**Kick-off: screenless coding toy robot**

We need a screenless coding toy robot, shaped as a sandwich character, for children of four to eight who can't yet read a program. The child lays printed code cards in a row. The robot drives over them, reads them, confirms by sound and light, and then runs the program on printed map tiles. The child also builds the character's body, without tools, as a first lesson in mechanisms.

- **Volume and cost:** 60,000 a year, at a factory cost of at most €15 without cells and packing.
- **Size:** within 170 wide, 190 long and 105 mm high in its starting position. At most 550 g with cells.
- **Supply:** 4.5 V from AA cells (IEC LR6, up to 14.5 x 50.5 mm), 2 W on average, 4 hours of play.
- **Driving:** at least 75 mm/s on fresh cells, on smooth floors and tables, over card edges 0.5 mm high. It turns on the spot and must still read the same place on the tile afterwards. Cards and tiles carry an optical dot code, read from straight above.
- **Handling:** it takes hold of a 40 g block model, 40 to 60 mm wide, within 5 s, and slides it along the floor. It keeps its hold without drawing current.
- **Abuse:** children will hold it back, block its moving parts and push it along while it runs. Its drives must survive that.
- **Building system:** it must fit our blocks, which have 8 mm holes at a 20 mm pitch, cross axles 7.8 mm over the tips with 2.2 mm webs, and module 1 gears. Other models in the kit reuse the powered part, so it also has to drive our gears and axles.
- **Standards:** EN 71-1 and IEC 62115. The cells sit behind a door that needs a tool, and its fastener stays on the door.

Processes and suppliers are open.

The designer's answer:

**What the robot has to push and hold**

At the 550 g limit the robot weighs 5.4 N. If all of that dragged at a friction of 0.3, it would need 1.6 N, and a 40 g model adds about 0.1 N. That is 0.9 N per wheel, or 14 mN m on a 30 mm tyre. Real rolling drag is lower, so this is a safe bound. For 75 mm/s the wheels must turn at 48 rpm.

The height limit settles the stack. The powered base stands 5 mm off the floor and is 35 high. A mechanism layer takes 30, one layer of blocks 20, and the bread's rim 2.5, which makes 92.5 mm. A second layer of blocks would make 112.5, so there is one.

**Turning without losing the place**

The reader has to stay over its spot while the robot turns. With the wheels 30 mm behind it, a quarter turn would carry it 42 mm away. So I put both wheels on the centre line, 80 mm apart, with the reader midway between them and a motor for each wheel.

Four skids guard against tipping and end 1 mm above the tread, so the wheels keep their load over a card's edge. 40 g on each arm's tip, 105 mm ahead of the axle, would put about 1 N on each front skid. These two therefore have acetal tips on springs that give 1.4 mm, so that they don't chatter.

**Three drives from one motor type**

A flat 030-size motor gives about 0.45 mN m at 11,000 rpm. Four spur stages would reach the reduction, but they need one more moulded piece per wheel and put the motor crosswise, where reader and third drive must stand. A worm turns the motor lengthwise into a wing 14.6 mm wide. Worm and 20 teeth, then 10:28 and 10:34, make 190:1. With 45% passed by the worm and 90% by each spur stage, the wheel gets 0.45 x 190 x 0.36 = 31 mN m, twice the need. It runs at 58 rpm, about 90 mm/s.

The worm locks, so a child who pushes the robot works against the teeth. Each idler is therefore a slip clutch: a spring presses the 28-tooth gear on six ridges with 45° flanks. At the jump, 6.9 N x 3.7 mm x 1.2 for friction gives 31 mN m, and the last stage makes that about 0.1 N m at the wheel. The last gear's teeth then carry 0.1 / 0.0085 = 12 N, about 30 MPa on a 2.5 mm face. The motor's stall would give 0.16 N m.

The third motor drives an upright 40-tooth gear of module 1 in the front wall at 272:1, with its own clutch. Kit gears mesh with it from outside, and its splined bore takes a cross axle in eight positions. It is a translucent polycarbonate cup with the lamp inside, so it also gives the light signal.

**Arms that stay shut**

One motor has to close two arms, in opposite senses, and hold them. Spur gears would need three stages of 10:34 for 40:1, each with a gear 36 mm across, in a box 70 mm square. A single-start worm between two 40-tooth arm gears does it in one mesh. Its lead angle is 2.9°, far below the friction angle, so the grip holds without current. Two equal bevel gears bring the drive from the upright axle to the worm's shaft.

The arms turn at 6° a second. From rest they meet a 60 mm model after 13° and a 40 mm one after 21°, in 3.5 s. At friction 0.2 in thread and thrust faces, the motor's rated torque gives about 5.5 N on each arm's teeth and 1.4 N on the model, 80 mm ahead of the pivot. At the clutch's limit it is 2.7 N. At a friction of 0.3, 0.2 N from each arm would already drag the model.

**Cells, wires and board**

Behind the drive I have 41.5 mm of depth. Three cells side by side need 43.5, so two lie below and the third on top of them, in a well 30 mm wide. Stamped spring contacts join them in series. The lid has two tongues, a spring tab and an M2 screw. The screw's neck turns in a hole that its thread can't pass back through.

The main board, 66 x 44 mm, lies on the drive case. Each motor has its own bridge and a resettable fuse that holds 0.25 A, since a stalled motor draws 0.7 A. No wire crosses a joint. Every lead ends in a keyed plug, and only the three motor leads, whose pins are alike, can be swapped. The leads from the third motor and the reader lie in a notch at the case's parting, so none is threaded through a hole.

**Materials and making**

At 60,000 a year, injection moulding pays for nearly every plastic piece. It asks for walls of about 1.5 mm, 0.6° of draft and rounded inside corners. Housings, bread, arms and blocks are ABS. In the base's drives nylon and acetal alternate, so that neither meshes with itself. The bevel gears are both acetal, whose wear at 40 rpm is to be tested.

The blocks are cored from below. Solid ones, less their holes, would weigh about 7 g each, or 175 g for 25, and would use up the mass reserve.

The cost aim rules out encoders. The controller times each move and the reader corrects the position from the tiles. It also gives me one motor type, one clutch spring for all three drives and one size of thread-forming screw, fifteen in all.

**Putting it together**

The factory builds the drive as a closed unit: reader, pins, gears and motors are laid into the lower case, then the lid is screwed on. Contacts, switch, loudspeaker and buttons go into the housing. The sprung skids follow, then the drive, which traps them, the output gear, the board and the cover. The cover's seven screws come from below, so the base can be opened for repair.

At home the child slips on the lower bread slice, adds axle and bevel gear, presses on the lower gearbox half, lays in shaft and arms, and closes it with pegs. Blocks and the upper slice follow.

**Check against the brief**

- Volume: injection moulding suits it; mould cavities for 24 x 60,000 = 1.44 million one-peg blocks a year are to be worked out.
- Cost: not costed; to be done before release. One motor type, no encoders and shared springs and screws serve it.
- Size: met, about 151 x 169 x 93 mm in the starting position.
- Mass: estimated at 480 g with cells; to be weighed.
- Supply: 4.5 V is met, 4 h is not. 2 W for 4 h is 8 Wh, or 2.7 Wh from each cell; at 0.67 W an alkaline AA gives about 2 Wh by the time it is down to 0.9 V, enough for 3 h; to be tested. The 3.3 V regulator must then step up from 3 x 0.9 = 2.7 V, since one that only steps down would end play sooner. Three more cells don't fit behind the drive, so I ask the buyer: is 3 h enough, or may play average 1.5 W, which for 4 h takes all of those 2 Wh?
- Speed: met by calculation, about 90 mm/s on fresh cells.
- Card edges: the reader's nose stands 1.5 mm clear. With two wheels the robot leans on one pair of skids, whose rounded tips must ride up the edge; to be tested.
- Turning and reading: the reader sits midway between the wheels, but a 3° rock shifts its spot by 15 x tan 3° = 0.8 mm; whether the code allows that, and wheel slip, to be tested.
- Grip: width met, but the arms stand 50 to 60 mm above the floor, so a model must be at least three blocks high, which the brief doesn't say: I ask the buyer whether lower ones count, as the arms would then need fingers reaching down; time met at 4.5 V from the starting position, 3.5 s, but missed at 2.7 V, where the same load slows the motor to about 5,500 rpm and it takes 7 s, so the gearing or the lowest cell voltage must change; with the arms 15° further open a 40 mm model takes 6 s, so the controller starts each grip from the starting position and doesn't open them further first; having no encoder, it finds that position beforehand by closing the empty arms to the ends of their slots, where the clutch slips, and opening them for 28 / 6 = 4.7 s, to be tested; force met by calculation; hold without current met by the worm's lead angle.
- Abuse: clutches protect all three base drives, with 30 MPa on the wheel gears' teeth against acetal's yield of about 60; wear from repeated slipping to be tested. Not met for the arms' worm drive.
- Building system and powered output: met, with 8 mm holes 20 mm apart, 7.8 mm axles with 2.2 mm webs and module 1. A 20-tooth kit gear meshes at 30 mm.
- Building without tools: met, as all joints push or snap together, but closing the gearbox takes four pegs of about 8 N each; to be tried with four-year-olds.
- Standards: door and captive screw are provided; drop and safety tests are to come.

Weak spots still open: timed moves drift until the next tile is read, and fall short as the cells tire, so the controller must correct its times for their voltage. The robot rocks by about 3° between its skids. In each wheel drive two rows of teeth pass 0.7 mm apart, and end play takes part of that.

**Arms that can't give way, cells that tire early**

The arm worm also locks against a child. 20 N sideways on an arm's tip puts 20 x 105 / 20 = 105 N on its teeth, and no clutch relieves that. Each arm needs a slip clutch between beam and gear that holds 2 x 2.7 N x 80 mm = 0.43 N m, since half the friction nearly doubles the grip, and slips before the teeth yield. That upper limit has to be worked out and tested, and it must be checked that a clutch fits the arm's slot, 10.7 mm high; the clutches add pieces and cost.

The model that follows still has each arm in one piece with its gear, and cells for 3 h. The arms hold up its release, so does the grip time on tired cells, and so do the playing time and the models' height until the buyer has answered.

design.py (build123d, millimetres) builds the pieces and their assembly, and ends with product, the parts list, where each made piece names the folder of its shop programs. Its other words: bodies: what moves as one, the first standing still; joins: how the copies of a body hold; joints: a tree, each at 0 in the pose drawn; flexible: thin and springy; stops: copies that meet at the end of a range; couples: gears, screws, belts and cables; rolls: how it runs on the floor; springs: their two ends; cables: drawn only; order: each copy with the way it comes from, and how far; show: about six seconds of the product at work; along: threaded on before the wire is fixed; yearly: how many are made in a year; spec: the ratings, loads, sizes and flows of such a product; turn: leaves its place by turning; drives: what moves each axis; tools: tool points with their payload. Part 1 of 3:

FILE: design.py
"""Sammy, a screenless coding toy robot in the shape of a sandwich. It faces -y; its left is +x."""

from math import acos, atan2, cos, degrees, pi, radians, sin, sqrt, tan

from build123d import *


# Building system
PITCH = 20
SOCKET_D = 8  # building hole
SOCKET_DEPTH = 4.6  # of every blind hole, so that the pegs in a cube's six faces clear each other
SOCKET_BOSS_D = 10.4
GRIP = 0.05  # interference of the cubes' pegs and of gears on axles, to which their cavities are tuned
LAND, LEAD_IN = 2.8, 2  # length over which they grip, and the angle that leads to it
CUBE_PEG_L = SOCKET_DEPTH - 0.2
PEG_L, PEG_WALL, PEG_SLIT, PEG_SQUEEZE = 2 * SOCKET_DEPTH - 0.2, 1.3, 1.6, 0.35  # slit spring peg
CROSS_D, CROSS_WEB = 7.8, 2.2  # cross axle, over its tips and across a web
MODULE = 1
PRESSURE_ANGLE = 20
DRAFT, SHUT_OFF = 0.6, 3  # of walls, and of edges where the halves of a mould meet
WALL = 1.5
CORNER_R, ROOT_R = 0.8, 0.4  # inside corners between walls, and at the roots of ribs and bosses
GATE_ROOM = 0.5  # for the vestige of a gate
SIDES = (1, -1)  # the robot's left and right

# Base housing and cover
BASE = 100
BASE_R = 5
BASE_Z, BASE_TOP = 5, 40
FLOOR_TOP = BASE_Z + WALL
COVER_UNDER = BASE_TOP - WALL
COVER_SOCKET_Z = 34  # underside of the cover's sockets
HOLE_ROWS = (14.8, 34.8)
GRID = [k * PITCH for k in range(-2, 3)]
EDGE_ROW = GRID[-1]
BULGE_R, BULGE_Y = 65, -10  # the curve of the rear bulge, and its centre
COVER_REAR = BULGE_Y + BULGE_R - WALL - 0.1
BULGE_ROOM = 18  # half the width of its hollow
SHAFT_X, SHAFT_W, SHAFT_TOP = 45.3, 7.4, 18.8  # cored shafts behind the lower building holes
SKID_D, SKID_LIFT = 9.6, 1  # the tyres stand that much lower than all four skids, and keep their load over a card's edge
FRONT_SKIDS, REAR_SKIDS = ([(s * x, y) for s in SIDES] for x, y in ((40, -40), (42, 31.5)))
# A load in the arms leans on the front skids. Their tips are sprung with 1.1 to 2.7 N, so that they can't chatter and lift the tyres
PLUNGER_D, PLUNGER_TRAVEL, PLUNGER_FLANGE = 5.8, 1.4, (FLOOR_TOP, FLOOR_TOP + 1.2)
SKID_SPRING_D, SKID_SPRING_WIRE, SKID_SPRING_COILS, SKID_SPRING_L, SKID_SPRING_FREE = 3.8, 0.4, 5, 9, 10
SKID_SPRING_Z = SKID_LIFT + 1.6
CONE_D, CONE_TIP_D, CONE_Z, APERTURE_D = 16, 7, 1.5, 4
CONE_RIB_TURN = -117
LIP_R = 18.7  # lip under the output gear, and hood over it
GEAR_WINDOW = 19.6  # half width

# The factory's screws: thread-forming, one size throughout
SCREW_D, SCREW_L = 2.2, 8
PILOT_D, PILOT_DEPTH, SCREW_CLEAR_D, HEAD_ROOM_D = 1.6, 7.4, 2.5, 4.6
BOSS_D, POST_D = 4.8, 7.2
POST_TOP, DRIVE_POST_TOP = 24.5, 8.8
COVER_SCREWS = [(s * x, y) for s in SIDES for x, y in ((40, 22.5), (40, -22.5), (31, -45))]
WELL_SCREW = (0, 38)
DRIVE_SCREWS = [(s * 19, -22) for s in SIDES]

# Battery well for three IEC LR6 (AA) cells, 14.5 x 50.5 at most
CELL_D, CELL_L = 14.3, 50.3
WELL_X, WELL_Y = -1.2, 25
WELL_L, WELL_W, DEEP_W = 55.3, 30, 15.4
CELL_SPREAD, CELL_Z = 7.3, 13.9
DEEP_CELL_Z = CELL_Z + sqrt(CELL_D**2 - CELL_SPREAD**2)  # it lies on the other two
CELL_ROOF = 7.5  # from a cell's axis up to the roof
LID_LAP = 1.3
TONGUE_LAP = 4  # the lid's lap at its tongues, which slide in and out behind the contacts
LID_SCREW = (29, WELL_Y)
CAPTIVE_D, CAPTIVE_L, CAPTIVE_NECK_D, CAPTIVE_THREAD_L, CAPTIVE_HOLE_D = 2, 8, 1.5, 3.2, 1.7  # the lid's M2 screw, and its undersize hole
INSERT_D, INSERT_L = 3, 4  # brass insert for it
INSERT_Z = BASE_Z + CAPTIVE_L - CAPTIVE_THREAD_L  # the undone thread lies between lid and insert
LATCH_W, LATCH_X = 16, (31.8, 35.4)  # spring tab: width, its root, and the edge that it catches
LATCH_TOP = 12.5  # where its legs turn: it lets go at 3.5 N
TONGUE_W, TONGUE_Y = 5, [WELL_Y + s * 8 for s in SIDES]
STRIP = 0.3  # battery contacts
CONTACT_BACK = 2.2  # from the cell's end to the back of the contact
LEAF_W, LEAF_ROOT, LEAF_BEND_R = 4.4, 5.8, 1.8  # a leaf is rooted toward the well's mouth, so that a cell slides up it
LEAF_ANGLE, LEAD_ANGLE, LEAD_L = 16, 51, 1.8
LEAF_PRELOAD = 9  # degrees: 1 mm at each end of a cell, which takes up the shortest cell in the longest well
LEAF_L = (CONTACT_BACK - STRIP - (2 * LEAF_BEND_R + STRIP) * (1 - cos(radians(LEAF_ANGLE)))) / sin(radians(LEAF_ANGLE))
TAIL_W, TAIL_OFFSET = 3, 4
TAIL_L, TAG_L = 1.3, 2.8  # how far a tail stands over the roof, and one that takes a wire
SLIT_W, SLIT_MOUTH, SLIT_LEAD_IN, BARB = TAIL_W + 0.2, 1.3, 0.4, 0.2  # a slit narrows from its mouth to the strip
PLATE_W, BAR_W, LEG_W, LEG_END = 2 * TAIL_OFFSET + TAIL_W, 1.4, 2.7, 2.5  # a leg on each side of a leaf lies on the wall, to past the cell's axis
TAG_Z = CELL_ROOF + WALL + TAG_L - 0.8  # over the cell's axis, where a wire is soldered to a tail

# Output gear
OUTPUT_Y = -40
OUTPUT_TEETH = 40
OUTPUT_Z, OUTPUT_FACE = 10, 20
OUTPUT_HUB_D = 11

# Drive
FINE_MODULE = 0.5
SHIFT = 0.3  # profile shift of every pinion
PINION_TEETH, WORM_WHEEL_TEETH, IDLER_TEETH, FINAL_TEETH = 10, 20, 28, 34
MOTOR_WORM_D, MOTOR_WORM_L, MOTOR_WORM_BORE = 5, 7, 1.43  # pitch diameter, length, and bore for the knurled shaft
MESH_AT, MOTOR_WORM_AT = 7.1, 5.8  # from the motor's face to the worm wheel's axis, and to the worm's middle
MOTOR_D, MOTOR_FLATS, MOTOR_L = 15.5, 12, 18.6  # flat can of size 030
MOTOR_BOSS_D, MOTOR_SHAFT_D, MOTOR_TAB, MOTOR_TAB_L = 4, 1.5, 5.3, 1.7
PIN_D, PIN_BORE = 2, 2.1
CROSS_PIN_L, UPRIGHT_PIN_L = 16, 20
CASE_WALL, CASE_R = 1.2, 0.6  # and the radius of its inside corners
CASE_FLOOR = FLOOR_TOP + CASE_WALL
SPLIT_Z, CASE_TOP = 22.5, 31.7
CASE_X, WING_X = 36.1, 21.5
CASE_REAR, CASE_FRONT, WING_FRONT = 7, -18.5, -41.1
MOTOR_X = (CASE_X + WING_X) / 2
GEAR_BAY = (20.3, 33.7)  # between the walls that carry the cross pins
CROSS_PIN_X = sum(GEAR_BAY) / 2
AXLE_Z = 15
AXLE_D, AXLE_FLATS, AXLE_END_D = 4, 3, 2.8
AXLE_SADDLE = (26.3, 27.9)
GEAR_ROOM, FINAL_FACE = 0.6, 2.5
FINAL_GEAR_X = (GEAR_BAY[1] - 0.2 - GEAR_ROOM - FINAL_FACE, GEAR_BAY[1] - 0.2 - GEAR_ROOM)  # clear of the bay's drafted wall
WHEEL_X, TYRE_D, TYRE_W, RIM_D, TYRE_STRETCH = 40, 30, 4.6, 26, 1
WORM_CENTRES = (MOTOR_WORM_D + FINE_MODULE * WORM_WHEEL_TEETH) / 2
IDLER_CENTRES = FINE_MODULE * (PINION_TEETH + IDLER_TEETH) / 2 + 0.05
FINAL_CENTRES = FINE_MODULE * (PINION_TEETH + FINAL_TEETH) / 2 + 0.05
IDLER_Y = -sqrt(FINAL_CENTRES**2 - (SPLIT_Z - AXLE_Z) ** 2)
WORM_GEAR_Z = SPLIT_Z - WORM_CENTRES
WORM_GEAR_Y = IDLER_Y - sqrt(IDLER_CENTRES**2 - WORM_CENTRES**2)
WHEEL_MOTOR_Y = WORM_GEAR_Y - MESH_AT
CLUTCH_Y = OUTPUT_Y + MODULE * (OUTPUT_TEETH + PINION_TEETH) / 2 + 0.4
UPRIGHT_ANGLE = 22  # from the clutch to the upright worm gear
UPRIGHT_X = FINAL_CENTRES * cos(radians(UPRIGHT_ANGLE))
UPRIGHT_Y = CLUTCH_Y + FINAL_CENTRES * sin(radians(UPRIGHT_ANGLE))
OUTPUT_MOTOR_X, OUTPUT_MOTOR_Y = UPRIGHT_X - MESH_AT, UPRIGHT_Y + WORM_CENTRES
UPRIGHT_Z, UPRIGHT_PIN_Z = 8, FLOOR_TOP  # underside of the upright gears, and of their pins
UPRIGHT_PAD_D = 3.6  # each stands on a pad, which its mate's teeth pass
CLUTCH_FACE, CLUTCH_PINION_FACE, SLEEVE_D = 1.4, 5.6, 3.8
# Each of the three drives has a slip clutch. Its spring presses with 5.3 N, and with 6.9 N as the greased ridges jump:
# at 0.087 N m on the output gear, and at 0.1 N m on a wheel, which puts 30 MPa on the wheel gear's teeth.
RATCHET_TEETH, RATCHET_H = 6, 0.6
OUTPUT_RIDGES, IDLER_RIDGES = (1.6, 3.3), (3, 4.4)  # radii
SPRING_D, SPRING_WIRE, SPRING_COILS, SPRING_L, SPRING_FREE = 5.8, 0.6, 3, 4.8, 6.8
IDLER_SLEEVE_D, IDLER_SQUARE, IDLER_FACE, RATCHET_L, SPRING_SEAT = 4.2, 3.6, 2.2, 2, 0.9
COLLAR_D, COLLAR_L, COLLAR_BORE, FLARE = 6.2, 2.2, 3.9, 0.5
LID_SCREWS = DRIVE_SCREWS + [(s * 24.3, 3.4) for s in SIDES]
SENSOR_D, SENSOR_Z, SENSOR_HEAD_Z, SENSOR_GRIP = 5.8, 3, 12, 0.08
SENSOR_HEAD, SENSOR_HEAD_H = ((-5, 2.5), (-3.8, 3.8)), 4
WIRE_WAY = (-20.4, -16.4)  # notch in the rear wall, open at the parting, for the leads of output motor and sensor

# Boards and controls
BOARD_T = 1.2
BOARD_Z = 32.5
BOARD_X, BOARD_Y = (-33, 33), (-32, 12)
BOARD_SCREWS = [(17.6, -15), (-12.5, -15)]
CASE_DOWELS = [(12, 3.8), BOARD_SCREWS[1]]
LAMP_AT = (0, -28.2)
BUTTON_X, BUTTON_Z, BUTTON_D, BUTTON_TRAVEL = 19.5, 21, 6.4, 0.25
BUTTON_WIRES, BUTTON_WIRE_PITCH = (9, 7), 3.6  # where they are soldered: x, and the height over the buttons
BUTTON_BOARD_W, BUTTON_BOARD_Y, BUTTON_BOARD_Z = 51, 42.9, (13, COVER_SOCKET_Z - 0.2)
SPEAKER_Y, SPEAKER_Z = 51.6, 24.3
SWITCH_AT, SWITCH_SIZE, SWITCH_TRAVEL = (37.7, 40), (10.6, 5.4, 5.5), 2.5

# Tactile switch, from its data sheet
TACT_SWITCH_W = 6  # body, both ways
TACT_SWITCH_H = 4.3  # height of the button's top over the board
TACT_SWITCH_HB = 3.5  # height of the body over the board
TACT_SWITCH_BUTTON = 3.5  # button diameter
TACT_SWITCH_RIM = 4.3  # height of the button's round part; below H if a square head for a cap stands on it
TACT_SWITCH_SQ = 0.0  # side of the square head, 0 if none
TACT_SWITCH_PX = 8  # terminals apart along x, middle of hole or pad
TACT_SWITCH_PY = 4.5  # terminals apart along y
TACT_SWITCH_LEG = 0.7  # terminal width
TACT_SWITCH_PIN = 0  # terminal length below the board's top, 0 for surface mount
TACT_SWITCH_SPAN = 9  # width over the terminals

# Loudspeaker, from its data sheet
SPEAKER_D = 28  # outside diameter
SPEAKER_H = 5  # depth over all
SPEAKER_RIM = 2  # width of the gasket on the rim
SPEAKER_RIM_H = 0.6  # gasket thickness
SPEAKER_TRAY = 2.6  # basket depth, rim to floor
SPEAKER_FLOOR = 22  # diameter of the basket's floor
SPEAKER_CUP = 13.5  # magnet cup diameter
SPEAKER_VENT = 2.2  # vents in the floor

# Crusts: the left half of each outline, as corners (x, y, radius)
CRUST_OUTLINE = [(56.3, -55, 5), (53.5, -28, 110), (56.3, 7, 70), (54.3, 21, 1), (57.7, 33, 30), (55.3, 49, 13), (43, 57, 30), (24, 59.5, 50), (0, 54, 1)]
CRUST_OPENING = [(0, -42, 150), (43, -45.3, 7), (44.2, -27, 120), (47.6, 3, 80), (45.1, 20.5, 2), (48, 32, 25), (45.6, 45.3, 10), (27, 50.6, 45), (0, 45.1, 2)]
FACE_Y = CRUST_OUTLINE[0][1]
CRUST_WALL, CRUST_PLAY = 1.6, 0.3
CATCH, CATCH_Y, CATCH_W = 0.4, -13, 1.2  # a rib with a barb on each of the top crust's four walls; it strips off the core at 0.6% of strain
BOTTOM_CRUST_Z, BOTTOM_RIM = 17, 2
TOP_CRUST_Z, TOP_RIM = 68, 2.5
CRUST_WINDOW, CRUST_WINDOW_TOP, ARCH_W, ARCH_TOP = 20, 32, 28.8, 35.7
EYE_D, EYE_X, EYE_Z, EYE_T = 19, 30, 80.6, 0.2
SMILE_W, SMILE_Z, SMILE_SAG, SMILE_LINE, SMILE_DEPTH = 9.5, 72.5, 0.7, 1, 0.4

# Arm gearbox
GEARBOX, GEARBOX_R, GEARBOX_H = 70, 5, 30
GEARBOX_WALL = 1.6
SHAFT_Z = BASE_TOP + GEARBOX_H / 2
CUBES_Z = BASE_TOP + GEARBOX_H
CHEEK_R, CHEEK_H = 21, 12
ARM_SLOT = 23  # half length
NICHE, NICHE_Y = 12.4, -26.8  # half width, and its back
CORNER_PEGS = [(s * 29, t * 29) for s in SIDES for t in SIDES]  # they join the halves
BASE_PEGS = [(s * EDGE_ROW, 0) for s in SIDES]
CUBE_PEGS = [(s * PITCH, t * PITCH) for s in SIDES for t in SIDES]
BEVEL_TEETH = 20
BEVEL_NOSE, BEVEL_BACK, BEVEL_HUB = 7, 12.2, 13  # from the point where the two axes meet
SHAFT_END = BEVEL_NOSE + 1  # from that point to the end of either axle
CROSS_SHAFT_L, MOTOR_AXLE_L = 60, 22
SHAFT_PLAY = 0.25  # of the cross shaft in its bearings
CROSS_TURN = 45  # how the cross shaft stands
WORM_D, WORM_L = 20, 20  # pitch diameter, length
SADDLE, SADDLE_WEB = (WORM_L / 2 + 0.15, WORM_L / 2 + 1.75), (4.8, 6.2)  # along the shaft, and beside it behind the worm's hub

# Arms
ARM_TEETH = 40
ARM_X = (WORM_D + MODULE * ARM_TEETH) / 2
ARM_W, ARM_H = 10.2, 10
ARM_ROOM = ARM_H / 2 + 0.35  # half the height of its slot
ARM_LENGTHS = [(50, 53.5), (49.7, -19.3), (31.6, 28)]  # each with its angle outward from straight ahead
ARM_HOLES = [(0, 35), (1, 20), (1, 40), (2, 11.6), (2, 31.6)]  # which length, and how far along it
ARM_CLOSE, ARM_OPEN = 28, 100  # each just short of an end of the slot
PIVOT_D = 7.9

# Cubes
CUBE = 19.9
CUBE_RIB = (3.8, 4.8)  # from a side hole's axis to the faces of the ribs beside it
CUBE_PIN_L = LAND + 0.2  # a side hole opens into the hollow behind its ribs
CUBE_LAYER = BASE - PITCH + CUBE

ADD, CUT = Mode.ADD, Mode.SUBTRACT
ON_BASE = (Align.CENTER, Align.CENTER, Align.MIN)


def lean(height, draft=DRAFT):
    """How far a drafted wall leans over that height."""
    return abs(height) * tan(radians(draft))


def about(middle, size):
    return middle - size / 2, middle + size / 2


def handed(side, span):
    return tuple(sorted(side * v for v in span))


def grown(span, by):
    return span[0] - by, span[1] + by


def polar(radius, angle, z=0):
    return Vector(radius * cos(angle), radius * sin(angle), z)


def drafted(outline, z0, z1, draft):
    solids = [Solid.extrude(face.moved(Pos(0, 0, z0)), (0, 0, z1 - z0)) for face in outline.faces()]
    foot = Plane((0, 0, z0), z_dir=(0, 0, z1 - z0))
    return [solid.draft([f for f in solid.faces() if abs(f.normal_at().Z) < 0.5], foot, draft) for solid in solids] if draft else solids


def sharp_edges(shape, inside=True):
    """The edges where two faces meet in an inside corner, or else in an outside one."""
    normals, found = {}, ShapeList()
    for face in shape.faces():
        for edge in face.edges():
            normal = face.normal_at(edge @ 0.5)
            if edge in normals and normal.cross(normals[edge]).dot(edge % 0.5) * (-1 if inside else 1) > 0.3:
                found.append(edge)
            normals[edge] = normal
    return found


class Drafted(BasePartObject):
    """A plan outline extruded from z0 up or down to z1, narrowing by the draft."""

    def __init__(self, outline, z0, z1, mode=ADD, draft=DRAFT):
        super().__init__(Part(drafted(outline, z0, z1, draft)), mode=mode)


class Pocket(BasePartObject):
    """A drafted hollow from its mouth z0 to its floor z1, with its inside corners rounded."""

    def __init__(self, outline, z0, z1, radius=CORNER_R):
        cores = drafted(outline, z0, z1, DRAFT)
        cores = [core.fillet(radius, [edge for edge in sharp_edges(core, inside=False) if abs(edge.center().Z - z0) > 0.1]) for core in cores]
        super().__init__(Part(cores), mode=CUT)


class Block(Drafted):
    """A drafted block that has its size at z0."""

    def __init__(self, xs, ys, z0, z1, mode=ADD, radius=0, draft=DRAFT):
        super().__init__(plan_of(xs, ys, radius), z0, z1, mode, draft)


class Rib(Block):
    """A drafted block that has its size at its tip, z1."""

    def __init__(self, xs, ys, z0, z1, mode=ADD, draft=DRAFT):
        super().__init__(grown(xs, lean(z1 - z0, draft)), grown(ys, lean(z1 - z0, draft)), z0, z1, mode, draft=draft)


class Boss(BasePartObject):
    """A round boss or core from z0 to z1, narrowing by the draft to d at its tip."""

    def __init__(self, d, z0, z1, mode=ADD, draft=DRAFT):
        foot, h = Plane((0, 0, z0), x_dir=(1, 0, 0), z_dir=(0, 0, z1 - z0)), abs(z1 - z0)
        super().__init__(Solid.make_cone(d / 2 + h * tan(radians(draft)), d / 2, h, foot) if draft else Solid.make_cylinder(d / 2, h, foot), mode=mode)


class Post(BasePartObject):
    """A round boss from a floor at z0 to z1, with a fillet at its root."""

    def __init__(self, d, z0, z1):
        foot, h = Plane((0, 0, z0), x_dir=(1, 0, 0), z_dir=(0, 0, z1 - z0)), abs(z1 - z0)
        post = Solid.make_cone(d / 2 + lean(h), d / 2, h, foot).fuse(Solid.make_cylinder(d / 2 + 2 * ROOT_R, ROOT_R, foot.offset(-ROOT_R)))
        super().__init__(post.fillet(ROOT_R, sharp_edges(post)))


class Patch(BaseSketchObject):
    """What a rib or wall takes out of the plan of a hollow."""

    def __init__(self, xs, ys, mode=CUT):
        super().__init__(plan_of(xs, ys), mode=mode)


class Socket(BasePartObject):
    """A hole from its mouth z0 to z1. It narrows to d, and its last stretch is straight, to grip."""

    def __init__(self, d, z0, z1):
        mouth, lead = Plane((0, 0, z0), x_dir=(1, 0, 0), z_dir=(0, 0, z1 - z0)), abs(z1 - z0) - LAND
        hole = Solid.make_cone(d / 2 + lead * tan(radians(LEAD_IN)), d / 2, lead, mouth).fuse(Solid.make_cylinder(d / 2, LAND, mouth.offset(lead)))
        super().__init__(hole, mode=CUT)


class Rod(BasePartObject):
    """A cylinder between two points."""

    def __init__(self, d, start, end, mode=ADD):
        way = Vector(end) - Vector(start)
        super().__init__(Solid.make_cylinder(d / 2, way.length, Plane(start, z_dir=way)), mode=mode)


def rounded(corners):
    """A polygon through corners (x, y, radius)."""
    face = Face(Wire.make_polygon([c[:2] for c in corners]))
    for x, y, radius in corners:
        if radius:
            face = face.fillet_2d(radius, [face.vertices().sort_by_distance((x, y, 0))[0]])
    return face


def plan_of(xs, ys, radius=0):
    return rounded([(x, y, radius) for x, y in zip((*xs, *xs[::-1]), (ys[0], ys[0], ys[1], ys[1]))])


def symmetric(half):
    return rounded(half + [(-x, y, r) for x, y, r in half[::-1] if x])


def cross(play=0, turns=(0, 90)):
    """Section of the building system's cross axle, or with play its hole."""
    with BuildSketch() as section:
        for turn in turns:
            Rectangle(CROSS_D + 2, CROSS_WEB + play, rotation=turn)
        Circle((CROSS_D + play) / 2, mode=Mode.INTERSECT)
    return section.sketch


def flank(module, teeth, shift=0, backlash=0, addendum=1):
    """An involute flank from root to tip, as points (radius, half the tooth's angle)."""
    pressure, pitch = radians(PRESSURE_ANGLE), module * teeth / 2
    base, root, tip = pitch * cos(pressure), pitch - module * (1.25 - shift), pitch + module * (addendum + shift)
    involute = lambda angle: tan(angle) - angle
    half = (pi / 2 + 2 * shift * tan(pressure) - backlash / module) / teeth + involute(pressure)
    radii = [root, base, (base + tip) / 2, tip] if base - root > 0.3 * module else [root, (root + tip) / 2, tip]
    return [(r, half - involute(acos(min(base / r, 1)))) for r in radii]


def toothed(side, teeth, phase=0):
    """A gear's outline from one flank; a tooth points along x, turned by phase pitches."""
    edges, step = [], 2 * pi / teeth
    (root, root_half), tip = side[0], side[-1][0]
    for k in range(teeth):
        at = (k + phase) * step
        rising, falling = ([polar(r, at + way * half) for r, half in side] for way in (-1, 1))
        for points in (rising, falling):
            edges.append(Edge.make_three_point_arc(*points[-3:]))
            edges += [Edge.make_line(*points[:2])] * (len(points) == 4)
        edges.append(Edge.make_three_point_arc(rising[-1], polar(tip, at), falling[-1]))
        edges.append(Edge.make_three_point_arc(falling[0], polar(root, at + step / 2), polar(root, at + step - root_half)))
    return Face(Wire(edges))


def pinion(module):
    return toothed(flank(module, PINION_TEETH, SHIFT, 0.04 * module, 0.85), PINION_TEETH)


def fine_wheel(teeth, shift=-SHIFT, backlash=0.06):
    return toothed(flank(FINE_MODULE, teeth, shift, backlash), teeth)


def worm_groove(module, pitch_d, backlash):
    """One turn of a right-hand worm's groove, whose middle passes through +x at z = 0."""
    lead, slope = pi * module, tan(radians(PRESSURE_ANGLE))
    half = lambda depth: lead / 4 + backlash / 2 + depth * slope
    corners = [(-pitch_d / 2 - depth, 0, -lead / 2 + way * half(depth)) for depth, way in ((-1.25 * module, -1), (1.2 * module, -1), (1.2 * module, 1), (-1.25 * module, 1))]
    path = Edge.make_helix(lead, lead, pitch_d / 2, center=(0, 0, -lead / 2)).rotate(Axis.Z, 180)
    return Solid.sweep(Face(Wire.make_polygon(corners)), Wire([path]), is_frenet=True)


def coil(d, wire, length):
    with BuildPart() as part:
        Cylinder(d / 2, length, align=ON_BASE)
        Cylinder(d / 2 - wire, length, align=ON_BASE, mode=CUT)
    return part.part


def cut_worm(module, pitch_d, length, backlash):
    """A single-start worm along z, centred on the origin."""
    lead, groove = pi * module, worm_groove(module, pitch_d, backlash)
    turns = int(length / 2 / lead + 1.5)
    worm = Solid.make_cylinder(pitch_d / 2 + module, 2 * (turns + 2) * lead, Plane.XY.offset(-(turns + 2) * lead)).rotate(Axis.Z, 90)
    for k in range(-turns, turns + 1):
        worm = worm.cut(groove.moved(Pos(0, 0, k * lead)))
    return worm.intersect(Solid.make_box(2 * pitch_d, 2 * pitch_d, length, Plane((-pitch_d, -pitch_d, -length / 2)))).solid()


# ---------------------------------------------------------------- the body that the child builds


def crust_inside(wall=CRUST_WALL):
    return Face(symmetric(CRUST_OUTLINE).outer_wire().offset_2d(-wall))


def crust(skirt, rim, fits, catches=()):
    """A bread-shaped frame on z = 0: a skirt, a rim round the opening, ribs that centre it on a square of that size, and a full-length rib at each catch."""
    square = about(0, fits + CRUST_PLAY)
    with BuildSketch() as room:
        add(crust_inside())
        for catch in catches:
            with Locations(catch):
                Patch((fits / 2 - 1, 62), about(0, CATCH_W))
    with BuildSketch() as between_ribs:
        add(crust_inside(CRUST_WALL - 0.05))
        with PolarLocations(0, 4):
            for along in (-31, 31):
                Patch((fits / 2 - 1, 62), about(along, 1))
    with BuildPart() as ribs:  # their rounded roots run into the wall and the rim
        Drafted(crust_inside(CRUST_WALL - 0.5), skirt - 9, skirt + 0.5)
        Pocket(between_ribs.sketch, 0, skirt + 0.05)
        Block(square, square, skirt + 0.5, skirt - LAND, CUT, draft=0)
        Block(square, square, skirt - LAND, 0, CUT, draft=-8)  # leads the square in
    with BuildPart() as frame:
        Drafted(symmetric(CRUST_OUTLINE), 0, skirt + rim)
        fillet(frame.edges().group_by(Axis.Z)[-1], 1.8)
        Pocket(room.sketch, 0, skirt)
        add(ribs.part)
        Drafted(symmetric(CRUST_OPENING), skirt + rim, skirt - 1, CUT, draft=0)
        fillet(frame.faces().sort_by(Axis.Z)[-1].inner_wires()[0].edges(), 1.2)
    return frame.part


BOTTOM_SKIRT, TOP_SKIRT = BASE_TOP - BOTTOM_CRUST_Z, CUBES_Z + PITCH - TOP_CRUST_Z


def gear_opening(reach):
    """The bottom crust's window for the output gear, with its arch over the hood; it reaches so far out of the face."""
    sill = CRUST_WINDOW_TOP - BOTTOM_CRUST_Z
    with BuildPart() as opening:
        with BuildSketch(Plane.XZ.offset(-FACE_Y - CRUST_WALL - 0.5)):
            with BuildLine():
                arch = ThreePointArc((-ARCH_W / 2, sill), (0, ARCH_TOP - BOTTOM_CRUST_Z), (ARCH_W / 2, sill))
                Polyline(arch @ 1, (CRUST_WINDOW, sill), (CRUST_WINDOW + 0.2, 0), (-CRUST_WINDOW - 0.2, 0), (-CRUST_WINDOW, sill), arch @ 0)
            make_face()
        extrude(amount=CRUST_WALL + 0.5 + reach, dir=(0, -1, 0))
    return opening.part


def rear_opening():
    """The way to the buttons and the loudspeaker."""
    with BuildPart() as opening:
        Block((-27, 27), (BASE / 2 - 1, 62), 0, BOTTOM_SKIRT, draft=SHUT_OFF)
    return opening.part


def make_bottom_crust():
    with BuildPart() as part:
        add(crust(BOTTOM_SKIRT, BOTTOM_RIM, BASE))
        add([gear_opening(1), rear_opening()], mode=CUT)
        with Locations((0, OUTPUT_Y)):
            Boss(11.4, BOTTOM_SKIRT + BOTTOM_RIM, BOTTOM_SKIRT, CUT)  # room for the motor axle
    return part.part


def make_top_crust():
    z, face, under = SMILE_Z - TOP_CRUST_Z, CUBE_LAYER / 2 - 0.04, CUBES_Z - TOP_CRUST_Z
    catches = [Location((0, y, 0), turn) for y, turn in ((CATCH_Y, 0), (0, 90), (CATCH_Y, 180), (0, 270))]
    with BuildPart() as barb:  # the rib presses on the cubes, and its barb snaps under them; the four 45 degree ramps let go at about 20 N
        with BuildSketch(Plane.XZ):
            Polygon((face - 3, TOP_SKIRT), (face - 3, 0), (face + 0.3, 0), (face - CATCH, under - CATCH - 0.2), (face - CATCH, under - CATCH), (face + 0.2, under + 0.2), (face, TOP_SKIRT), align=None)
        extrude(amount=CATCH_W + CORNER_R, both=True)
    with BuildPart() as part:
        add(crust(TOP_SKIRT, TOP_RIM, CUBE_LAYER, catches))
        with Locations(*catches):
            add(barb.part, mode=CUT)
        with BuildSketch(Plane.XZ.offset(-FACE_Y)):
            with BuildLine(mode=Mode.PRIVATE):
                smile = ThreePointArc((-SMILE_W / 2, z), (0, z - SMILE_SAG), (SMILE_W / 2, z))
            SlotArc(smile, SMILE_LINE)
        extrude(amount=SMILE_DEPTH, both=True, mode=CUT)
    return part.part


def make_eye_sticker():
    with BuildPart() as part:
        Cylinder(EYE_D / 2, EYE_T, align=ON_BASE)
    return part.part


def arm_slots():
    """The way for each arm through a gearbox half, below its parting at z = 0."""
    with BuildPart() as slots:
        for side in SIDES:
            Block(handed(side, (SADDLE_WEB[1] + 1.2, GEARBOX)), about(0, 2 * ARM_SLOT), 0, -ARM_ROOM, draft=SHUT_OFF)
    return slots.part


def gearbox_plan():
    """The inside of a gearbox half at its parting, less the ribs and bosses that stand in it."""
    inner, shaft_end = GEARBOX - 2 * GEARBOX_WALL, OUTPUT_Y + SHAFT_END + CROSS_SHAFT_L
    with BuildSketch() as plan:
        Rectangle(inner, inner)
        with Locations(*CORNER_PEGS):
            Circle(SOCKET_BOSS_D / 2, mode=CUT)
        with GridLocations(inner, inner, 2, 2):
            Rectangle(GEARBOX_R, GEARBOX_R, mode=CUT)
        Patch(about(0, 2 * (NICHE + GEARBOX_WALL)), (-GEARBOX / 2, NICHE_Y + 2))  # walls round the bevel gears
        for end in SIDES:  # saddles take the worm's thrust, and webs pass it to the walls
            Patch(about(0, 2 * ARM_X - PIVOT_D), handed(end, SADDLE))
            for side in SIDES:
                Patch(handed(side, SADDLE_WEB), handed(end, (SADDLE[0], GEARBOX / 2)))
        for side in SIDES:  # ties between the saddles, under the arms' gears
            Patch(handed(side, (WORM_D / 2 + 0.6, WORM_D / 2 + 1.8)), about(0, 2 * SADDLE[0]))
        Patch(about(0, 2 * SADDLE_WEB[0]), (shaft_end + 0.5, shaft_end + 1.8))  # keeps the cross shaft in its bevel gear
    return plan.sketch


def gearbox_half():
    """What both halves share, below their parting at z = 0."""
    deep, floor, outer = GEARBOX_H / 2, GEARBOX_WALL - GEARBOX_H / 2, about(0, GEARBOX)
    with BuildPart() as cheek:
        Boss(2 * CHEEK_R, -ARM_ROOM, -CHEEK_H)
        fillet(cheek.edges().sort_by(Axis.Z)[0], 1.8)
    with BuildSketch() as cheek_rooms:
        with GridLocations(2 * ARM_X, 0, 2, 1):
            Circle(CHEEK_R - GEARBOX_WALL + lean(CHEEK_H - GEARBOX_WALL - ARM_ROOM))
        Rectangle(2 * ARM_X - 2, GEARBOX, mode=CUT)
    with BuildPart() as pivot_bosses:  # each stands partly in the wall
        with GridLocations(2 * ARM_X, 0, 2, 1):
            Post(PIVOT_D + 2.8, floor, -ARM_ROOM)
        for side in SIDES:
            Block(handed(side, (GEARBOX / 2 - 1, GEARBOX)), outer, -deep, GEARBOX_WALL / 2 - CHEEK_H, CUT, draft=0)
    with BuildPart() as half:
        Block(outer, outer, 0, -deep, radius=GEARBOX_R)
        fillet(half.edges().group_by(Axis.Z)[0], 0.6)
        with GridLocations(2 * ARM_X, 0, 2, 1):
            add(cheek.part)
        Pocket(gearbox_plan(), 0, floor)
        add(arm_slots(), mode=CUT)
        Pocket(cheek_rooms.sketch, -ARM_ROOM, GEARBOX_WALL - CHEEK_H)
        add(pivot_bosses.part)
        for y, play in ((NICHE_Y + 1, SHAFT_PLAY), (-WORM_L / 2 - 1, 1), (WORM_L / 2 + 1, SHAFT_PLAY)):
            Rod(CROSS_D + play, (0, y - 2, 0), (0, y + 2, 0), CUT)
        with Locations(*CORNER_PEGS):
            Socket(SOCKET_D, 0, -SOCKET_DEPTH)
            Boss(SOCKET_D - 0.4, -deep, -SOCKET_DEPTH - 1.3, CUT)
    return half.part


def niche():
    """Room for the bevel gears, open below and in front."""
    with BuildPart() as room:
        Block(about(0, 2 * NICHE + 0.2), (-GEARBOX / 2 - 2, NICHE_Y + 0.1), -GEARBOX_H / 2, 0, radius=CORNER_R)
    return room.part


def make_gearbox_bottom():
    deep, seat = GEARBOX_H / 2, -ARM_H / 2
    with BuildPart() as part:
        add(gearbox_half())
        add(niche(), mode=CUT)
        with Locations(*BASE_PEGS):
            Boss(SOCKET_BOSS_D, GEARBOX_WALL - CHEEK_H, -deep)
            Post(SOCKET_BOSS_D, GEARBOX_WALL - CHEEK_H, SOCKET_DEPTH + 1.3 - deep)
        with GridLocations(2 * ARM_X, 0, 2, 1):  # the arms' pivots
            Boss(PIVOT_D + 2.4, -ARM_ROOM, seat)
            Boss(PIVOT_D - 2 * lean(14), seat, seat + 14)
            Boss(4.8, -deep, seat + 12.5, CUT)
        with Locations(*BASE_PEGS):
            Socket(SOCKET_D, -deep, SOCKET_DEPTH - deep)
    return part.part


def make_gearbox_top():
    deep, ceiling, front = GEARBOX_H / 2, GEARBOX_H / 2 - GEARBOX_WALL, -GEARBOX / 2
    with BuildPart() as part:
        add(gearbox_half().mirror(Plane.XY))
        Pocket(plan_of(about(0, 2 * NICHE), (front + GEARBOX_WALL, NICHE_Y)), 0, ceiling)
        Rod(2 * NICHE - 0.2, (0, front - 1, 0), (0, front + GEARBOX_WALL + CORNER_R + 0.5, 0), CUT)  # the arch of the mouth
        with GridLocations(2 * ARM_X, 0, 2, 1):  # sockets for the arms' pivots
            Boss(PIVOT_D + 0.15, ARM_ROOM, CHEEK_H - GEARBOX_WALL - 0.5, CUT)
            Boss(PIVOT_D - 1.6, ARM_ROOM, ceiling, CUT)
        with Locations(*CUBE_PEGS):
            Post(SOCKET_BOSS_D, ceiling, deep - SOCKET_DEPTH - 1.3)
            Socket(SOCKET_D, deep, deep - SOCKET_DEPTH)
    return part.part


def arm_point(index, along, aside=0):
    """A point of the left arm, from its pivot: along one of its lengths, and aside of it."""
    way = lambda k: polar(1, radians(ARM_LENGTHS[k][1] - 90))
    start = sum((way(k) * ARM_LENGTHS[k][0] for k in range(index)), Vector())
    return start + way(index) * along + way(index).rotate(Axis.Z, 90) * aside


def beam(width):
    """The arm's cranked outline, from the pivot to the middle of its last hole."""
    sides = []
    for side in SIDES:
        corners = [(arm_point(0, 0, side * width / 2), 0)]
        for k, outer_radius in ((1, width / 2), (2, 1.5)):
            turn = radians(ARM_LENGTHS[k][1] - ARM_LENGTHS[k - 1][1])
            corners.append((arm_point(k, side * width / 2 * tan(turn / 2), side * width / 2), outer_radius if side * turn < 0 else 0.6))
        sides.append(corners + [(arm_point(2, ARM_LENGTHS[2][0], side * width / 2), 0)])
    return rounded([(p.X, p.Y, radius) for p, radius in sides[0] + sides[1][::-1]])


def arm(phase):
    """A cranked arm in one with its gear, pivot on z; phase turns the teeth, in pitches."""
    holes = [arm_point(*hole) for hole in ARM_HOLES]
    with BuildSketch() as outline:
        add(beam(ARM_W))
        with Locations(holes[-1]):
            Circle(ARM_W / 2)
    with BuildSketch() as pockets:  # cored from below
        Circle(MODULE * ARM_TEETH / 2 - 3)
        add(beam(ARM_W), mode=CUT)
        add(beam(ARM_W - 2 * WALL))
        with Locations((0, 0), *holes):
            Circle(SOCKET_BOSS_D / 2 + 0.3, mode=CUT)
    with BuildPart() as part:
        Drafted(toothed(flank(MODULE, ARM_TEETH, 0, 0.05), ARM_TEETH, phase), 0, ARM_H)
        Drafted(outline.sketch, 0, ARM_H)
        Pocket(pockets.sketch, 0, ARM_H - 1.8)
        Boss(PIVOT_D + 0.05, 0, ARM_H, CUT)
        with Locations(*holes):
            for face in (0, ARM_H):
                Socket(SOCKET_D, face, ARM_H / 2)
    return part.part


def make_left_arm():
    return arm(0)


def make_right_arm():
    """Its teeth stand half a pitch on, since it meets the worm half a turn later."""
    with BuildPart() as part:
        add(mirror(arm(0.5), about=Plane.YZ, mode=Mode.PRIVATE))
    return part.part


def make_bevel_gear():
    """A mitre gear whose cones meet at the origin; it lies below, with a tooth gap on each web of the cross."""
    pitch, cone = MODULE * BEVEL_TEETH / 2, cos(radians(45))
    back_cone = flank(MODULE, BEVEL_TEETH / cone, 0, 0.14)
    side = [(r * cone * pitch / (2 * pitch - r * cone), half / cone) for r, half in back_cone]
    heel = toothed(side, BEVEL_TEETH, 0.5)
    toe = toothed([(r * BEVEL_NOSE / pitch, half) for r, half in side], BEVEL_TEETH, 0.5)
    with BuildPart() as part:
        loft([heel.moved(Pos(0, 0, -pitch)), toe.moved(Pos(0, 0, -BEVEL_NOSE))], ruled=True)
        Drafted(heel, -pitch, -BEVEL_BACK, draft=0)
        Cylinder(pitch + MODULE, 4 * pitch, mode=Mode.INTERSECT)
        Boss(13.4, -pitch, -BEVEL_NOSE)  # ring round the recess
        Boss(11.6, -BEVEL_NOSE, -BEVEL_NOSE - 1, CUT, draft=5)
        Boss(14, -BEVEL_BACK, -pitch, CUT, draft=3)  # cored from behind
        Boss(SOCKET_BOSS_D, -pitch, -BEVEL_HUB)
        Drafted(cross(-GRIP), -BEVEL_HUB, 0, CUT, draft=0)
    return part.part


def axle(length):
    """A cross axle from z = 0 down, with a dimple in each end."""
    with BuildPart() as blank:
        Boss(CROSS_D + 0.2, 0, -length, draft=0)
        chamfer(blank.edges().filter_by(GeomType.CIRCLE), 0.6)
        Drafted(cross(), 0, -length, Mode.INTERSECT, draft=0)
        Boss(1.3, 0, -2, CUT)
        Boss(1.3, -length, 2 - length, CUT)
    return blank.part


def make_cross_shaft():
    return axle(CROSS_SHAFT_L)


def make_motor_axle():
    seat = BEVEL_HUB - BEVEL_NOSE - 1
    with BuildPart() as part:
        add(axle(MOTOR_AXLE_L))
        Boss(SOCKET_BOSS_D, -seat, -seat - 1.8, draft=0)  # flange under the bevel gear
        with PolarLocations(0, 4):  # the gear sits on four lugs, and its gate's vestige hangs free between two
            Block((CROSS_WEB / 2, CROSS_D), (CROSS_WEB / 2, CROSS_D), -seat, -seat - GATE_ROOM - 0.3, CUT, draft=0)
    return part.part


def make_worm():
    with BuildPart() as part:
        add(cut_worm(MODULE, WORM_D, WORM_L - 1, 0.2))
        with BuildSketch(Plane.YZ):  # the thread runs out in a chamfer at each end
            root, end = WORM_D / 2 - 1.25 * MODULE - 0.1, (WORM_L - 1) / 2
            Polygon((root, end), (root + 3, end - 3), (root + 3, end), align=None)
            mirror(about=Plane.XZ)
        revolve(axis=Axis.Z, mode=CUT)
        for side in SIDES:
            Boss(WORM_D - 5.6, side * (WORM_L - 1) / 2, side * 0.8, CUT)
            Boss(SOCKET_BOSS_D, side * 0.8, side * WORM_L / 2)
        for side in SIDES:
            Drafted(cross(0.08 + 2 * lean(WORM_L / 2)).rotate(Axis.Z, CROSS_TURN), side * WORM_L / 2, 0, CUT)
    return part.part


def cube(with_peg):
    """A building cube round the origin; its peg points to -y. One ring-shaped core hollows it from below, round the tube of its upright holes."""
    half, (near, far) = CUBE / 2, CUBE_RIB
    sides = (0, 90, 180) if with_peg else (0, 90, 180, 270)
    with BuildSketch() as hollow:
        Rectangle(CUBE - 2 * WALL, CUBE - 2 * WALL)
        Circle(SOCKET_BOSS_D / 2, mode=CUT)
        with Locations(*[Rot(0, 0, turn) * Pos(half, side * (near + far) / 2) for turn in sides for side in SIDES]):
            Rectangle(2 * LAND, far - near, mode=CUT)  # these ribs carry a side hole on, and grip its peg
    with BuildPart() as part:
        Box(CUBE, CUBE, CUBE)
        fillet(part.edges().filter_by(Axis.Z) + part.edges().group_by(Axis.Z)[-1], 0.3)
        Pocket(hollow.sketch, -half, half - WALL)
        for side in SIDES:
            Socket(SOCKET_D, side * half, side * (half - SOCKET_DEPTH))
            Boss(SOCKET_D - 1.2, side * (half - SOCKET_DEPTH), 0, CUT, draft=3)
        for turn in sides:
            Rod(SOCKET_D, polar(half, radians(turn)), polar(half - CUBE_PIN_L, radians(turn)), CUT)
        if with_peg:
            Rod(SOCKET_D + GRIP, (0, -half, 0), (0, -half - CUBE_PEG_L, 0))
            chamfer(part.edges().sort_by(Axis.Y)[0], 0.4)
            Rod(SOCKET_D - 2.6, (0, -half, 0), (0, -half - CUBE_PEG_L, 0), CUT)
    return part.part


def make_cube():
    return cube(True)


def make_six_hole_cube():
    return cube(False)


def make_short_peg():
    """A slit tube, drawn as moulded. A socket springs it shut by 0.9% of strain, and holds it with about 8 N."""
    with BuildPart() as part:
        Cylinder((SOCKET_D + PEG_SQUEEZE) / 2, PEG_L)
        chamfer(part.edges().filter_by(GeomType.CIRCLE), 0.5)
        for side in SIDES:
            Boss(SOCKET_D + PEG_SQUEEZE - 2 * PEG_WALL, side * PEG_L / 2, 0, CUT)
        Box(PEG_SLIT, SOCKET_D, PEG_L, align=(Align.CENTER, Align.MIN, Align.CENTER), mode=CUT)
    return part.part


# ---------------------------------------------------------------- the base's housings

WELL_XS = about(WELL_X, WELL_L)
WELL_STEPS = [(about(WELL_Y, WELL_W), CELL_Z + CELL_ROOF), (about(WELL_Y, DEEP_W + 2 * lean(20)), DEEP_CELL_Z + CELL_ROOF)]
LID_XS, LID_YS = (WELL_XS[0] - TONGUE_LAP, WELL_XS[1] + LID_LAP), grown(WELL_STEPS[0][0], LID_LAP)
CONTACT_X = CELL_L / 2 + CONTACT_BACK
TAILS = [  # the end of the well, y, and the height of the cell that the tail serves
    *[(side, WELL_Y + way * (CELL_SPREAD + TAIL_OFFSET), CELL_Z) for side in SIDES for way in SIDES],
    *[(side, WELL_Y - TAIL_OFFSET, DEEP_CELL_Z) for side in SIDES],
]
SIDE_SHAFTS = [Rot(0, 0, turn) * Pos(0, along) for turn in (0, 180) for along in GRID if along]
FRONT_SHAFTS = [Rot(0, 0, -90) * Pos(0, side * EDGE_ROW) for side in SIDES]
UPPER_HOLES = SIDE_SHAFTS + FRONT_SHAFTS + [Rot(0, 0, turn) for turn in (0, 180)]
HOLE_FLOORS = [BASE / 2 - lean(BASE_TOP - z) - SOCKET_DEPTH for z in HOLE_ROWS]


def bulge(inset, half_width):
    """The rear bulge, or with an inset its hollow."""
    radius, foot = BULGE_R - inset, 9.5 + inset
    with BuildPart() as part:
        with BuildSketch(Plane.YZ):
            Polygon((BULGE_Y, BASE_TOP), (BULGE_Y, foot - 4), (BULGE_Y + radius - 6.3, foot - 4), (BULGE_Y + radius - lean(BASE_TOP - foot), foot), (BULGE_Y + radius, BASE_TOP), align=None)
        revolve(axis=Axis((0, BULGE_Y, 0), (0, 0, 1)))
        Block(about(0, 2 * half_width), (BASE / 2 - 3, BASE), BASE_TOP, 0, Mode.INTERSECT)
    return part.part


def dome(inset, flat_r, rim_z, crown_z):
    """The lip under the output gear or the hood over it, or with an inset their hollows."""
    way = 1 if crown_z > rim_z else -1
    rim, crown = (LIP_R - 1.4 * inset, rim_z), (flat_r - inset / 2, crown_z - way * inset)
    with BuildPart() as part:
        with BuildSketch(Plane.XZ):
            with BuildLine():
                SagittaArc(rim, crown, -way * 0.8)
                Polyline(crown, (0, crown[1]), (0, rim_z), rim)
            make_face()
        revolve(axis=Axis.Z)
    return part.part.rotate(Axis.Z, 90).moved(Pos(0, OUTPUT_Y))


def gear_window(play=0):
    """The gap in the front wall that the output gear and the cover's apron stand in."""
    with BuildPart() as window:
        Rib(about(0, 2 * (GEAR_WINDOW - play)), (-BASE / 2 - 12, -BASE / 2 + 2.5), BASE_TOP, OUTPUT_Z - 0.4, draft=SHUT_OFF)
    return window.part

def base_room():
    """The inside of the base housing, before anything stands in it."""
    inner, sill = about(0, BASE - 2 * WALL), OUTPUT_Z - 0.4
    with BuildPart() as room:
        Block(inner, inner, BASE_TOP, FLOOR_TOP, radius=BASE_R - WALL)
        fillet(room.edges().group_by(Axis.Z)[0], CORNER_R)
        add(bulge(WALL, BULGE_ROOM))
        Block((-2.5, 2.5), (BASE / 2, COVER_REAR + GATE_ROOM), BASE_TOP, COVER_UNDER - 0.5)
        for side in SIDES:  # the wall stands 0.4 off each button's flange, so that no cap holds its switch down
            Block(about(side * BUTTON_X, BUTTON_D + 3.4), (BASE / 2 - 3, BASE / 2 - WALL + 0.3), BASE_TOP, BUTTON_Z - 5)
        add(dome(WALL, 12.5, sill, BASE_Z))
        add(gear_window())
        with Locations((0, OUTPUT_Y)):  # the window's inner corners stand back from the gear's teeth
            Boss(MODULE * (OUTPUT_TEETH + 2) + 2 * GEAR_ROOM, BASE_TOP, sill)
    return room.part


def lid_outline(play):
    """The battery lid in plan, as far as the root of its spring tab."""
    (x0, x1), (y0, y1), (n0, n1) = grown(LID_XS, play), grown(LID_YS, play), about(WELL_Y, LATCH_W + 2 * play)
    return rounded([(x0, y0, 1), (x1, y0, 1), (x1, n0, 0), (LATCH_X[0], n0, 0), (LATCH_X[0], n1, 0), (x1, n1, 0), (x1, y1, 1), (x0, y1, 1)])


def well_outside():
    """The two steps of the battery well, with the corners along them rounded."""
    (ys, shoulder), (deep_ys, roof) = [(span, z + WALL) for span, z in WELL_STEPS]
    corners = ((ys, FLOOR_TOP, 0), (ys, shoulder, CORNER_R + WALL), (deep_ys, shoulder, CORNER_R), (deep_ys, roof, CORNER_R + WALL))
    with BuildPart() as part:
        with BuildSketch(Plane((WELL_X, WELL_Y, 0), x_dir=(0, 1, 0), z_dir=(1, 0, 0))):
            add(symmetric([(span[1] - WELL_Y + WALL - lean(z - FLOOR_TOP), z, radius) for span, z, radius in corners]))
        extrude(amount=WELL_L, both=True)
        Block(grown(WELL_XS, WALL), grown(ys, WALL + 0.1), FLOOR_TOP, roof, Mode.INTERSECT, radius=WALL + 0.6)
    return part.part


def wall_holes():
    """The holes in the base's four walls, by the way that each wall looks."""
    inside = BASE / 2 - WALL - 0.8
    with BuildPart() as left:
        for y in GRID:
            for z, floor in list(zip(HOLE_ROWS, HOLE_FLOORS))[0 if y else 1:]:
                Rod(SOCKET_D, (floor, y, z), (BASE, y, z))
        Rod(SOCKET_D + 0.8, (inside, 0, AXLE_Z), (BASE, 0, AXLE_Z))  # in front of the wheel's hub
    with BuildPart() as front:
        for side in SIDES:
            Rod(SOCKET_D, (side * EDGE_ROW, -HOLE_FLOORS[1], HOLE_ROWS[1]), (side * EDGE_ROW, -BASE, HOLE_ROWS[1]))
    with BuildPart() as rear:  # buttons and grille
        for side in SIDES:
            Rod(BUTTON_D + 0.4, (side * BUTTON_X, inside, BUTTON_Z), (side * BUTTON_X, BASE, BUTTON_Z))
        with BuildSketch(Plane.XZ.offset(-SPEAKER_Y)):
            for k, length in enumerate((17, 21, 23, 21, 17)):
                with Locations(((k - 2) * 3.6, SPEAKER_Z)):
                    SlotOverall(length, 1.8, rotation=90)
        extrude(amount=SPEAKER_Y - BASE)
    return {"+X": left.part, "-X": left.part.rotate(Axis.Z, 180), "-Y": front.part, "+Y": rear.part}


def slit():
    """The way for a contact's tail through the well's roof, which begins at z = 0; the contact's back lies at x = 0."""
    with BuildPart() as way:
        with BuildSketch(Plane.XZ):
            Polygon((-SLIT_MOUTH, 0), (0, 0), (0, WALL + 0.2), (-STRIP, WALL + 0.2), (-STRIP, WALL - 0.4), align=None)
        extrude(amount=SLIT_W / 2, both=True)
        Block((-SLIT_MOUTH, 0), about(0, SLIT_W + 2 * SLIT_LEAD_IN), 0, SLIT_LEAD_IN + 0.1, draft=40)
        Block((-SLIT_MOUTH, 0), about(0, TAIL_W + 2.3), -2 * CORNER_R, 0, draft=0)  # the corner stays square for the tail's shoulders
    return way.part


def make_base_housing():
    """Floor and walls in one. The front wall is plain below the crust."""
    outer, wall_x = about(0, BASE), BASE / 2 - WALL
    with BuildPart() as part:
        Block(outer, outer, BASE_TOP, BASE_Z, radius=BASE_R)
        fillet(part.edges().group_by(Axis.Z)[0], 0.8)
        add(bulge(0, 30))
        add(dome(0, 12.5, OUTPUT_Z - 0.4, BASE_Z))
        with Locations(*[(x, y, SKID_LIFT + SKID_D / 2) for x, y in FRONT_SKIDS + REAR_SKIDS]):
            Sphere(SKID_D / 2, arc_size2=0, align=None)
        with Locations((0, 0, CONE_Z)):
            Cone(CONE_TIP_D / 2, CONE_D / 2, BASE_Z - CONE_Z, align=ON_BASE)
        with Locations(Rot(0, 0, CONE_RIB_TURN)):  # rib on the cone
            Block((CONE_TIP_D / 2 + 1, CONE_D / 2 + 2), (-1.1, 1.1), BASE_Z, BASE_Z - 1.4, radius=0.5)
        for side in SIDES:  # blisters under the wheel gears
            Rod(21.4, (side * (FINAL_GEAR_X[0] - GEAR_ROOM - 1.1), 0, AXLE_Z), (side * 36.6, 0, AXLE_Z))
        add(base_room(), mode=CUT)

        # The floor's hollows and openings
        with Locations(*FRONT_SKIDS):  # each dome guides its plunger, and takes the load once that is pressed flush
            Boss(SKID_D, 0, SKID_LIFT + PLUNGER_TRAVEL, CUT)
            Boss(PLUNGER_D + 0.25, FLOOR_TOP, SKID_LIFT, CUT)
        with Locations(*[(x, y, SKID_LIFT + SKID_D / 2) for x, y in REAR_SKIDS]):
            Sphere(3, arc_size2=0, align=None, mode=CUT)
            Boss(6, FLOOR_TOP - SKID_LIFT - SKID_D / 2, 0, CUT)
        with Locations((0, 0, CONE_Z + 1.3)):
            Cone(CONE_TIP_D / 2 - 0.6, CONE_D / 2 - 0.5, FLOOR_TOP - CONE_Z - 1.3, align=ON_BASE, mode=CUT)
        Boss(APERTURE_D, CONE_Z, BASE_Z, CUT, draft=0)
        for side in SIDES:
            Rod(18.6, (side * (FINAL_GEAR_X[0] - GEAR_ROOM), 0, AXLE_Z), (side * (FINAL_GEAR_X[1] + GEAR_ROOM), 0, AXLE_Z), CUT)
            Block(handed(side, (CASE_X + 0.1, 43)), about(0, TYRE_D + 1), BASE_Z - 1, FLOOR_TOP, CUT)  # wheel slot
            Block(handed(side, (44.4, wall_x - 0.5)), (-5.5, 5.5), BASE_Z, FLOOR_TOP + CORNER_R, CUT, draft=0)  # window under the wheel's hub
        with Locations((0, OUTPUT_Y)):  # lower bearing of the output gear
            Boss(OUTPUT_HUB_D + 2.8, FLOOR_TOP, OUTPUT_Z - 0.1)
            Boss(OUTPUT_HUB_D + 0.2, OUTPUT_Z, FLOOR_TOP, CUT)
            Boss(SOCKET_D + 0.6, BASE_Z, FLOOR_TOP, CUT)

        # What stands on the floor
        with Locations(*SIDE_SHAFTS, *FRONT_SHAFTS):  # a sleeve behind each lower hole, and a rib under the peg in the upper one
            Rib((SHAFT_X - 1.4, wall_x + 0.3), about(0, SOCKET_BOSS_D), FLOOR_TOP, SHAFT_TOP + 1.3)
            Rib((SHAFT_X + 0.3, wall_x + 0.3), about(0, 1.2), SHAFT_TOP + 1.3, HOLE_ROWS[1])
        for side in SIDES:  # webs that tie the posts to the shafts
            for y in (22.5, -22.5):
                Rib(handed(side, (42, SHAFT_X)), about(y, 5), FLOOR_TOP, SHAFT_TOP + 1.3)
            Rib(handed(side, (32, 35.2)), (-wall_x + 1.6, -SHAFT_X + 1.4), FLOOR_TOP, SHAFT_TOP + 1.3)
        with Locations(*COVER_SCREWS):
            Boss(POST_D, FLOOR_TOP, POST_TOP)
        with Locations(*DRIVE_SCREWS):
            Boss(POST_D, FLOOR_TOP, DRIVE_POST_TOP)
        Block(grown(LID_XS, WALL), grown(LID_YS, WALL), FLOOR_TOP, FLOOR_TOP + WALL, radius=2)  # seat of the lid
        Block((WELL_XS[1], LATCH_X[0] - 0.3), about(WELL_Y, LATCH_W + 3), FLOOR_TOP, FLOOR_TOP + WALL)
        add(well_outside())
        with Locations(WELL_SCREW):
            Boss(POST_D, FLOOR_TOP + WALL, POST_TOP)
        chamfer(part.edges(Select.LAST).sort_by(Axis.Z)[-1], 0.5)  # it leads the button board past the post
        Block((WELL_XS[1], LATCH_X[0] - 0.3), about(WELL_Y, 2 * INSERT_D), FLOOR_TOP, INSERT_Z + INSERT_L + 2.2, radius=1.5)  # boss for the insert
        Rib(about(SWITCH_AT[0], SWITCH_SIZE[0] + 3.2), about(SWITCH_AT[1], SWITCH_SIZE[1] + 3.2), FLOOR_TOP, FLOOR_TOP + 3)
        Rib(about(SWITCH_AT[0], SWITCH_SIZE[0] + 0.2), about(SWITCH_AT[1], SWITCH_SIZE[1] + 0.2), FLOOR_TOP + 3, FLOOR_TOP, CUT)
        for side in SIDES:  # grooves for the button board and for the loudspeaker's rim
            edge, rim = BUTTON_BOARD_W / 2, SPEAKER_D / 2
            Rib(handed(side, (edge - 1.4, edge + 1.5)), (WELL_Y + WELL_W / 2 + 0.5, BUTTON_BOARD_Y + 1.4), FLOOR_TOP, CELL_Z + CELL_ROOF + WALL)
            Rib(handed(side, (edge - 2, edge + 0.1)), (BUTTON_BOARD_Y - BOARD_T - 0.05, BUTTON_BOARD_Y + 0.05), POST_TOP, BUTTON_BOARD_Z[0], CUT)
            Rib(handed(side, (rim - 1.5, rim + 1.4)), (SPEAKER_Y - 2.5, SPEAKER_Y + 0.6), BASE_Z + 4, SPEAKER_Z + 3)
            Rib(handed(side, (rim - 2, rim + 0.1)), (SPEAKER_Y - 1.2, SPEAKER_Y + 0.05), SPEAKER_Z + 3, SPEAKER_Z, CUT)
        Rod(SPEAKER_D + 0.2, (0, SPEAKER_Y - 1.2, SPEAKER_Z), (0, SPEAKER_Y + 0.05, SPEAKER_Z), CUT)

        # Cored from below
        for shafts, top in ((SIDE_SHAFTS, HOLE_ROWS[0]), (FRONT_SHAFTS, SHAFT_TOP)):
            with Locations(*shafts):
                Block((SHAFT_X, wall_x - 0.4), about(0, SHAFT_W), BASE_Z, top, CUT)
        for places, top in ((COVER_SCREWS + [WELL_SCREW], POST_TOP), (DRIVE_SCREWS, DRIVE_POST_TOP)):
            with Locations(*places):
                Boss(HEAD_ROOM_D, BASE_Z, top - WALL, CUT)
                Boss(SCREW_CLEAR_D, top - WALL, top, CUT)
        Drafted(lid_outline(0.15), BASE_Z, FLOOR_TOP, CUT, draft=0)
        Block(about(WELL_X, 4), about(LID_YS[1], 2 * GATE_ROOM), BASE_Z, FLOOR_TOP, CUT, draft=0)
        for ys, roof in WELL_STEPS:
            Pocket(plan_of(WELL_XS, ys), FLOOR_TOP, roof)
        for side, y, z in TAILS:  # slits for the contacts' tails
            with Locations(Location((WELL_X + side * CONTACT_X, y, z + CELL_ROOF), 90 - 90 * side)):
                add(slit(), mode=CUT)
        Block((LATCH_X[0] - 0.3, LATCH_X[1]), about(WELL_Y, LATCH_W + 0.3), BASE_Z, FLOOR_TOP, CUT, draft=0)
        Block((LATCH_X[1] - 1, 42.5), (WELL_Y - LATCH_W / 2, WELL_Y + 1.5), BASE_Z, BASE_Z + 0.2, CUT)  # room for a fingertip
        for y in TONGUE_Y:
            Block((LID_XS[0] - 2.5, WELL_XS[0] + 0.5), about(y, TONGUE_W + 0.4), FLOOR_TOP, FLOOR_TOP + 2, CUT, draft=0)
        with Locations(LID_SCREW):
            Boss(INSERT_D + 0.1, FLOOR_TOP, INSERT_Z, CUT)
            Boss(INSERT_D, INSERT_Z, INSERT_Z + INSERT_L, CUT, draft=0)
            Boss(INSERT_D - 0.6, INSERT_Z + INSERT_L, INSERT_Z + INSERT_L + 1, CUT)
        Block(about(SWITCH_AT[0], SWITCH_TRAVEL + 3.4), about(SWITCH_AT[1], 3.2), BASE_Z, FLOOR_TOP, CUT)
        for holes in wall_holes().values():
            add(holes, mode=CUT)
    return part.part
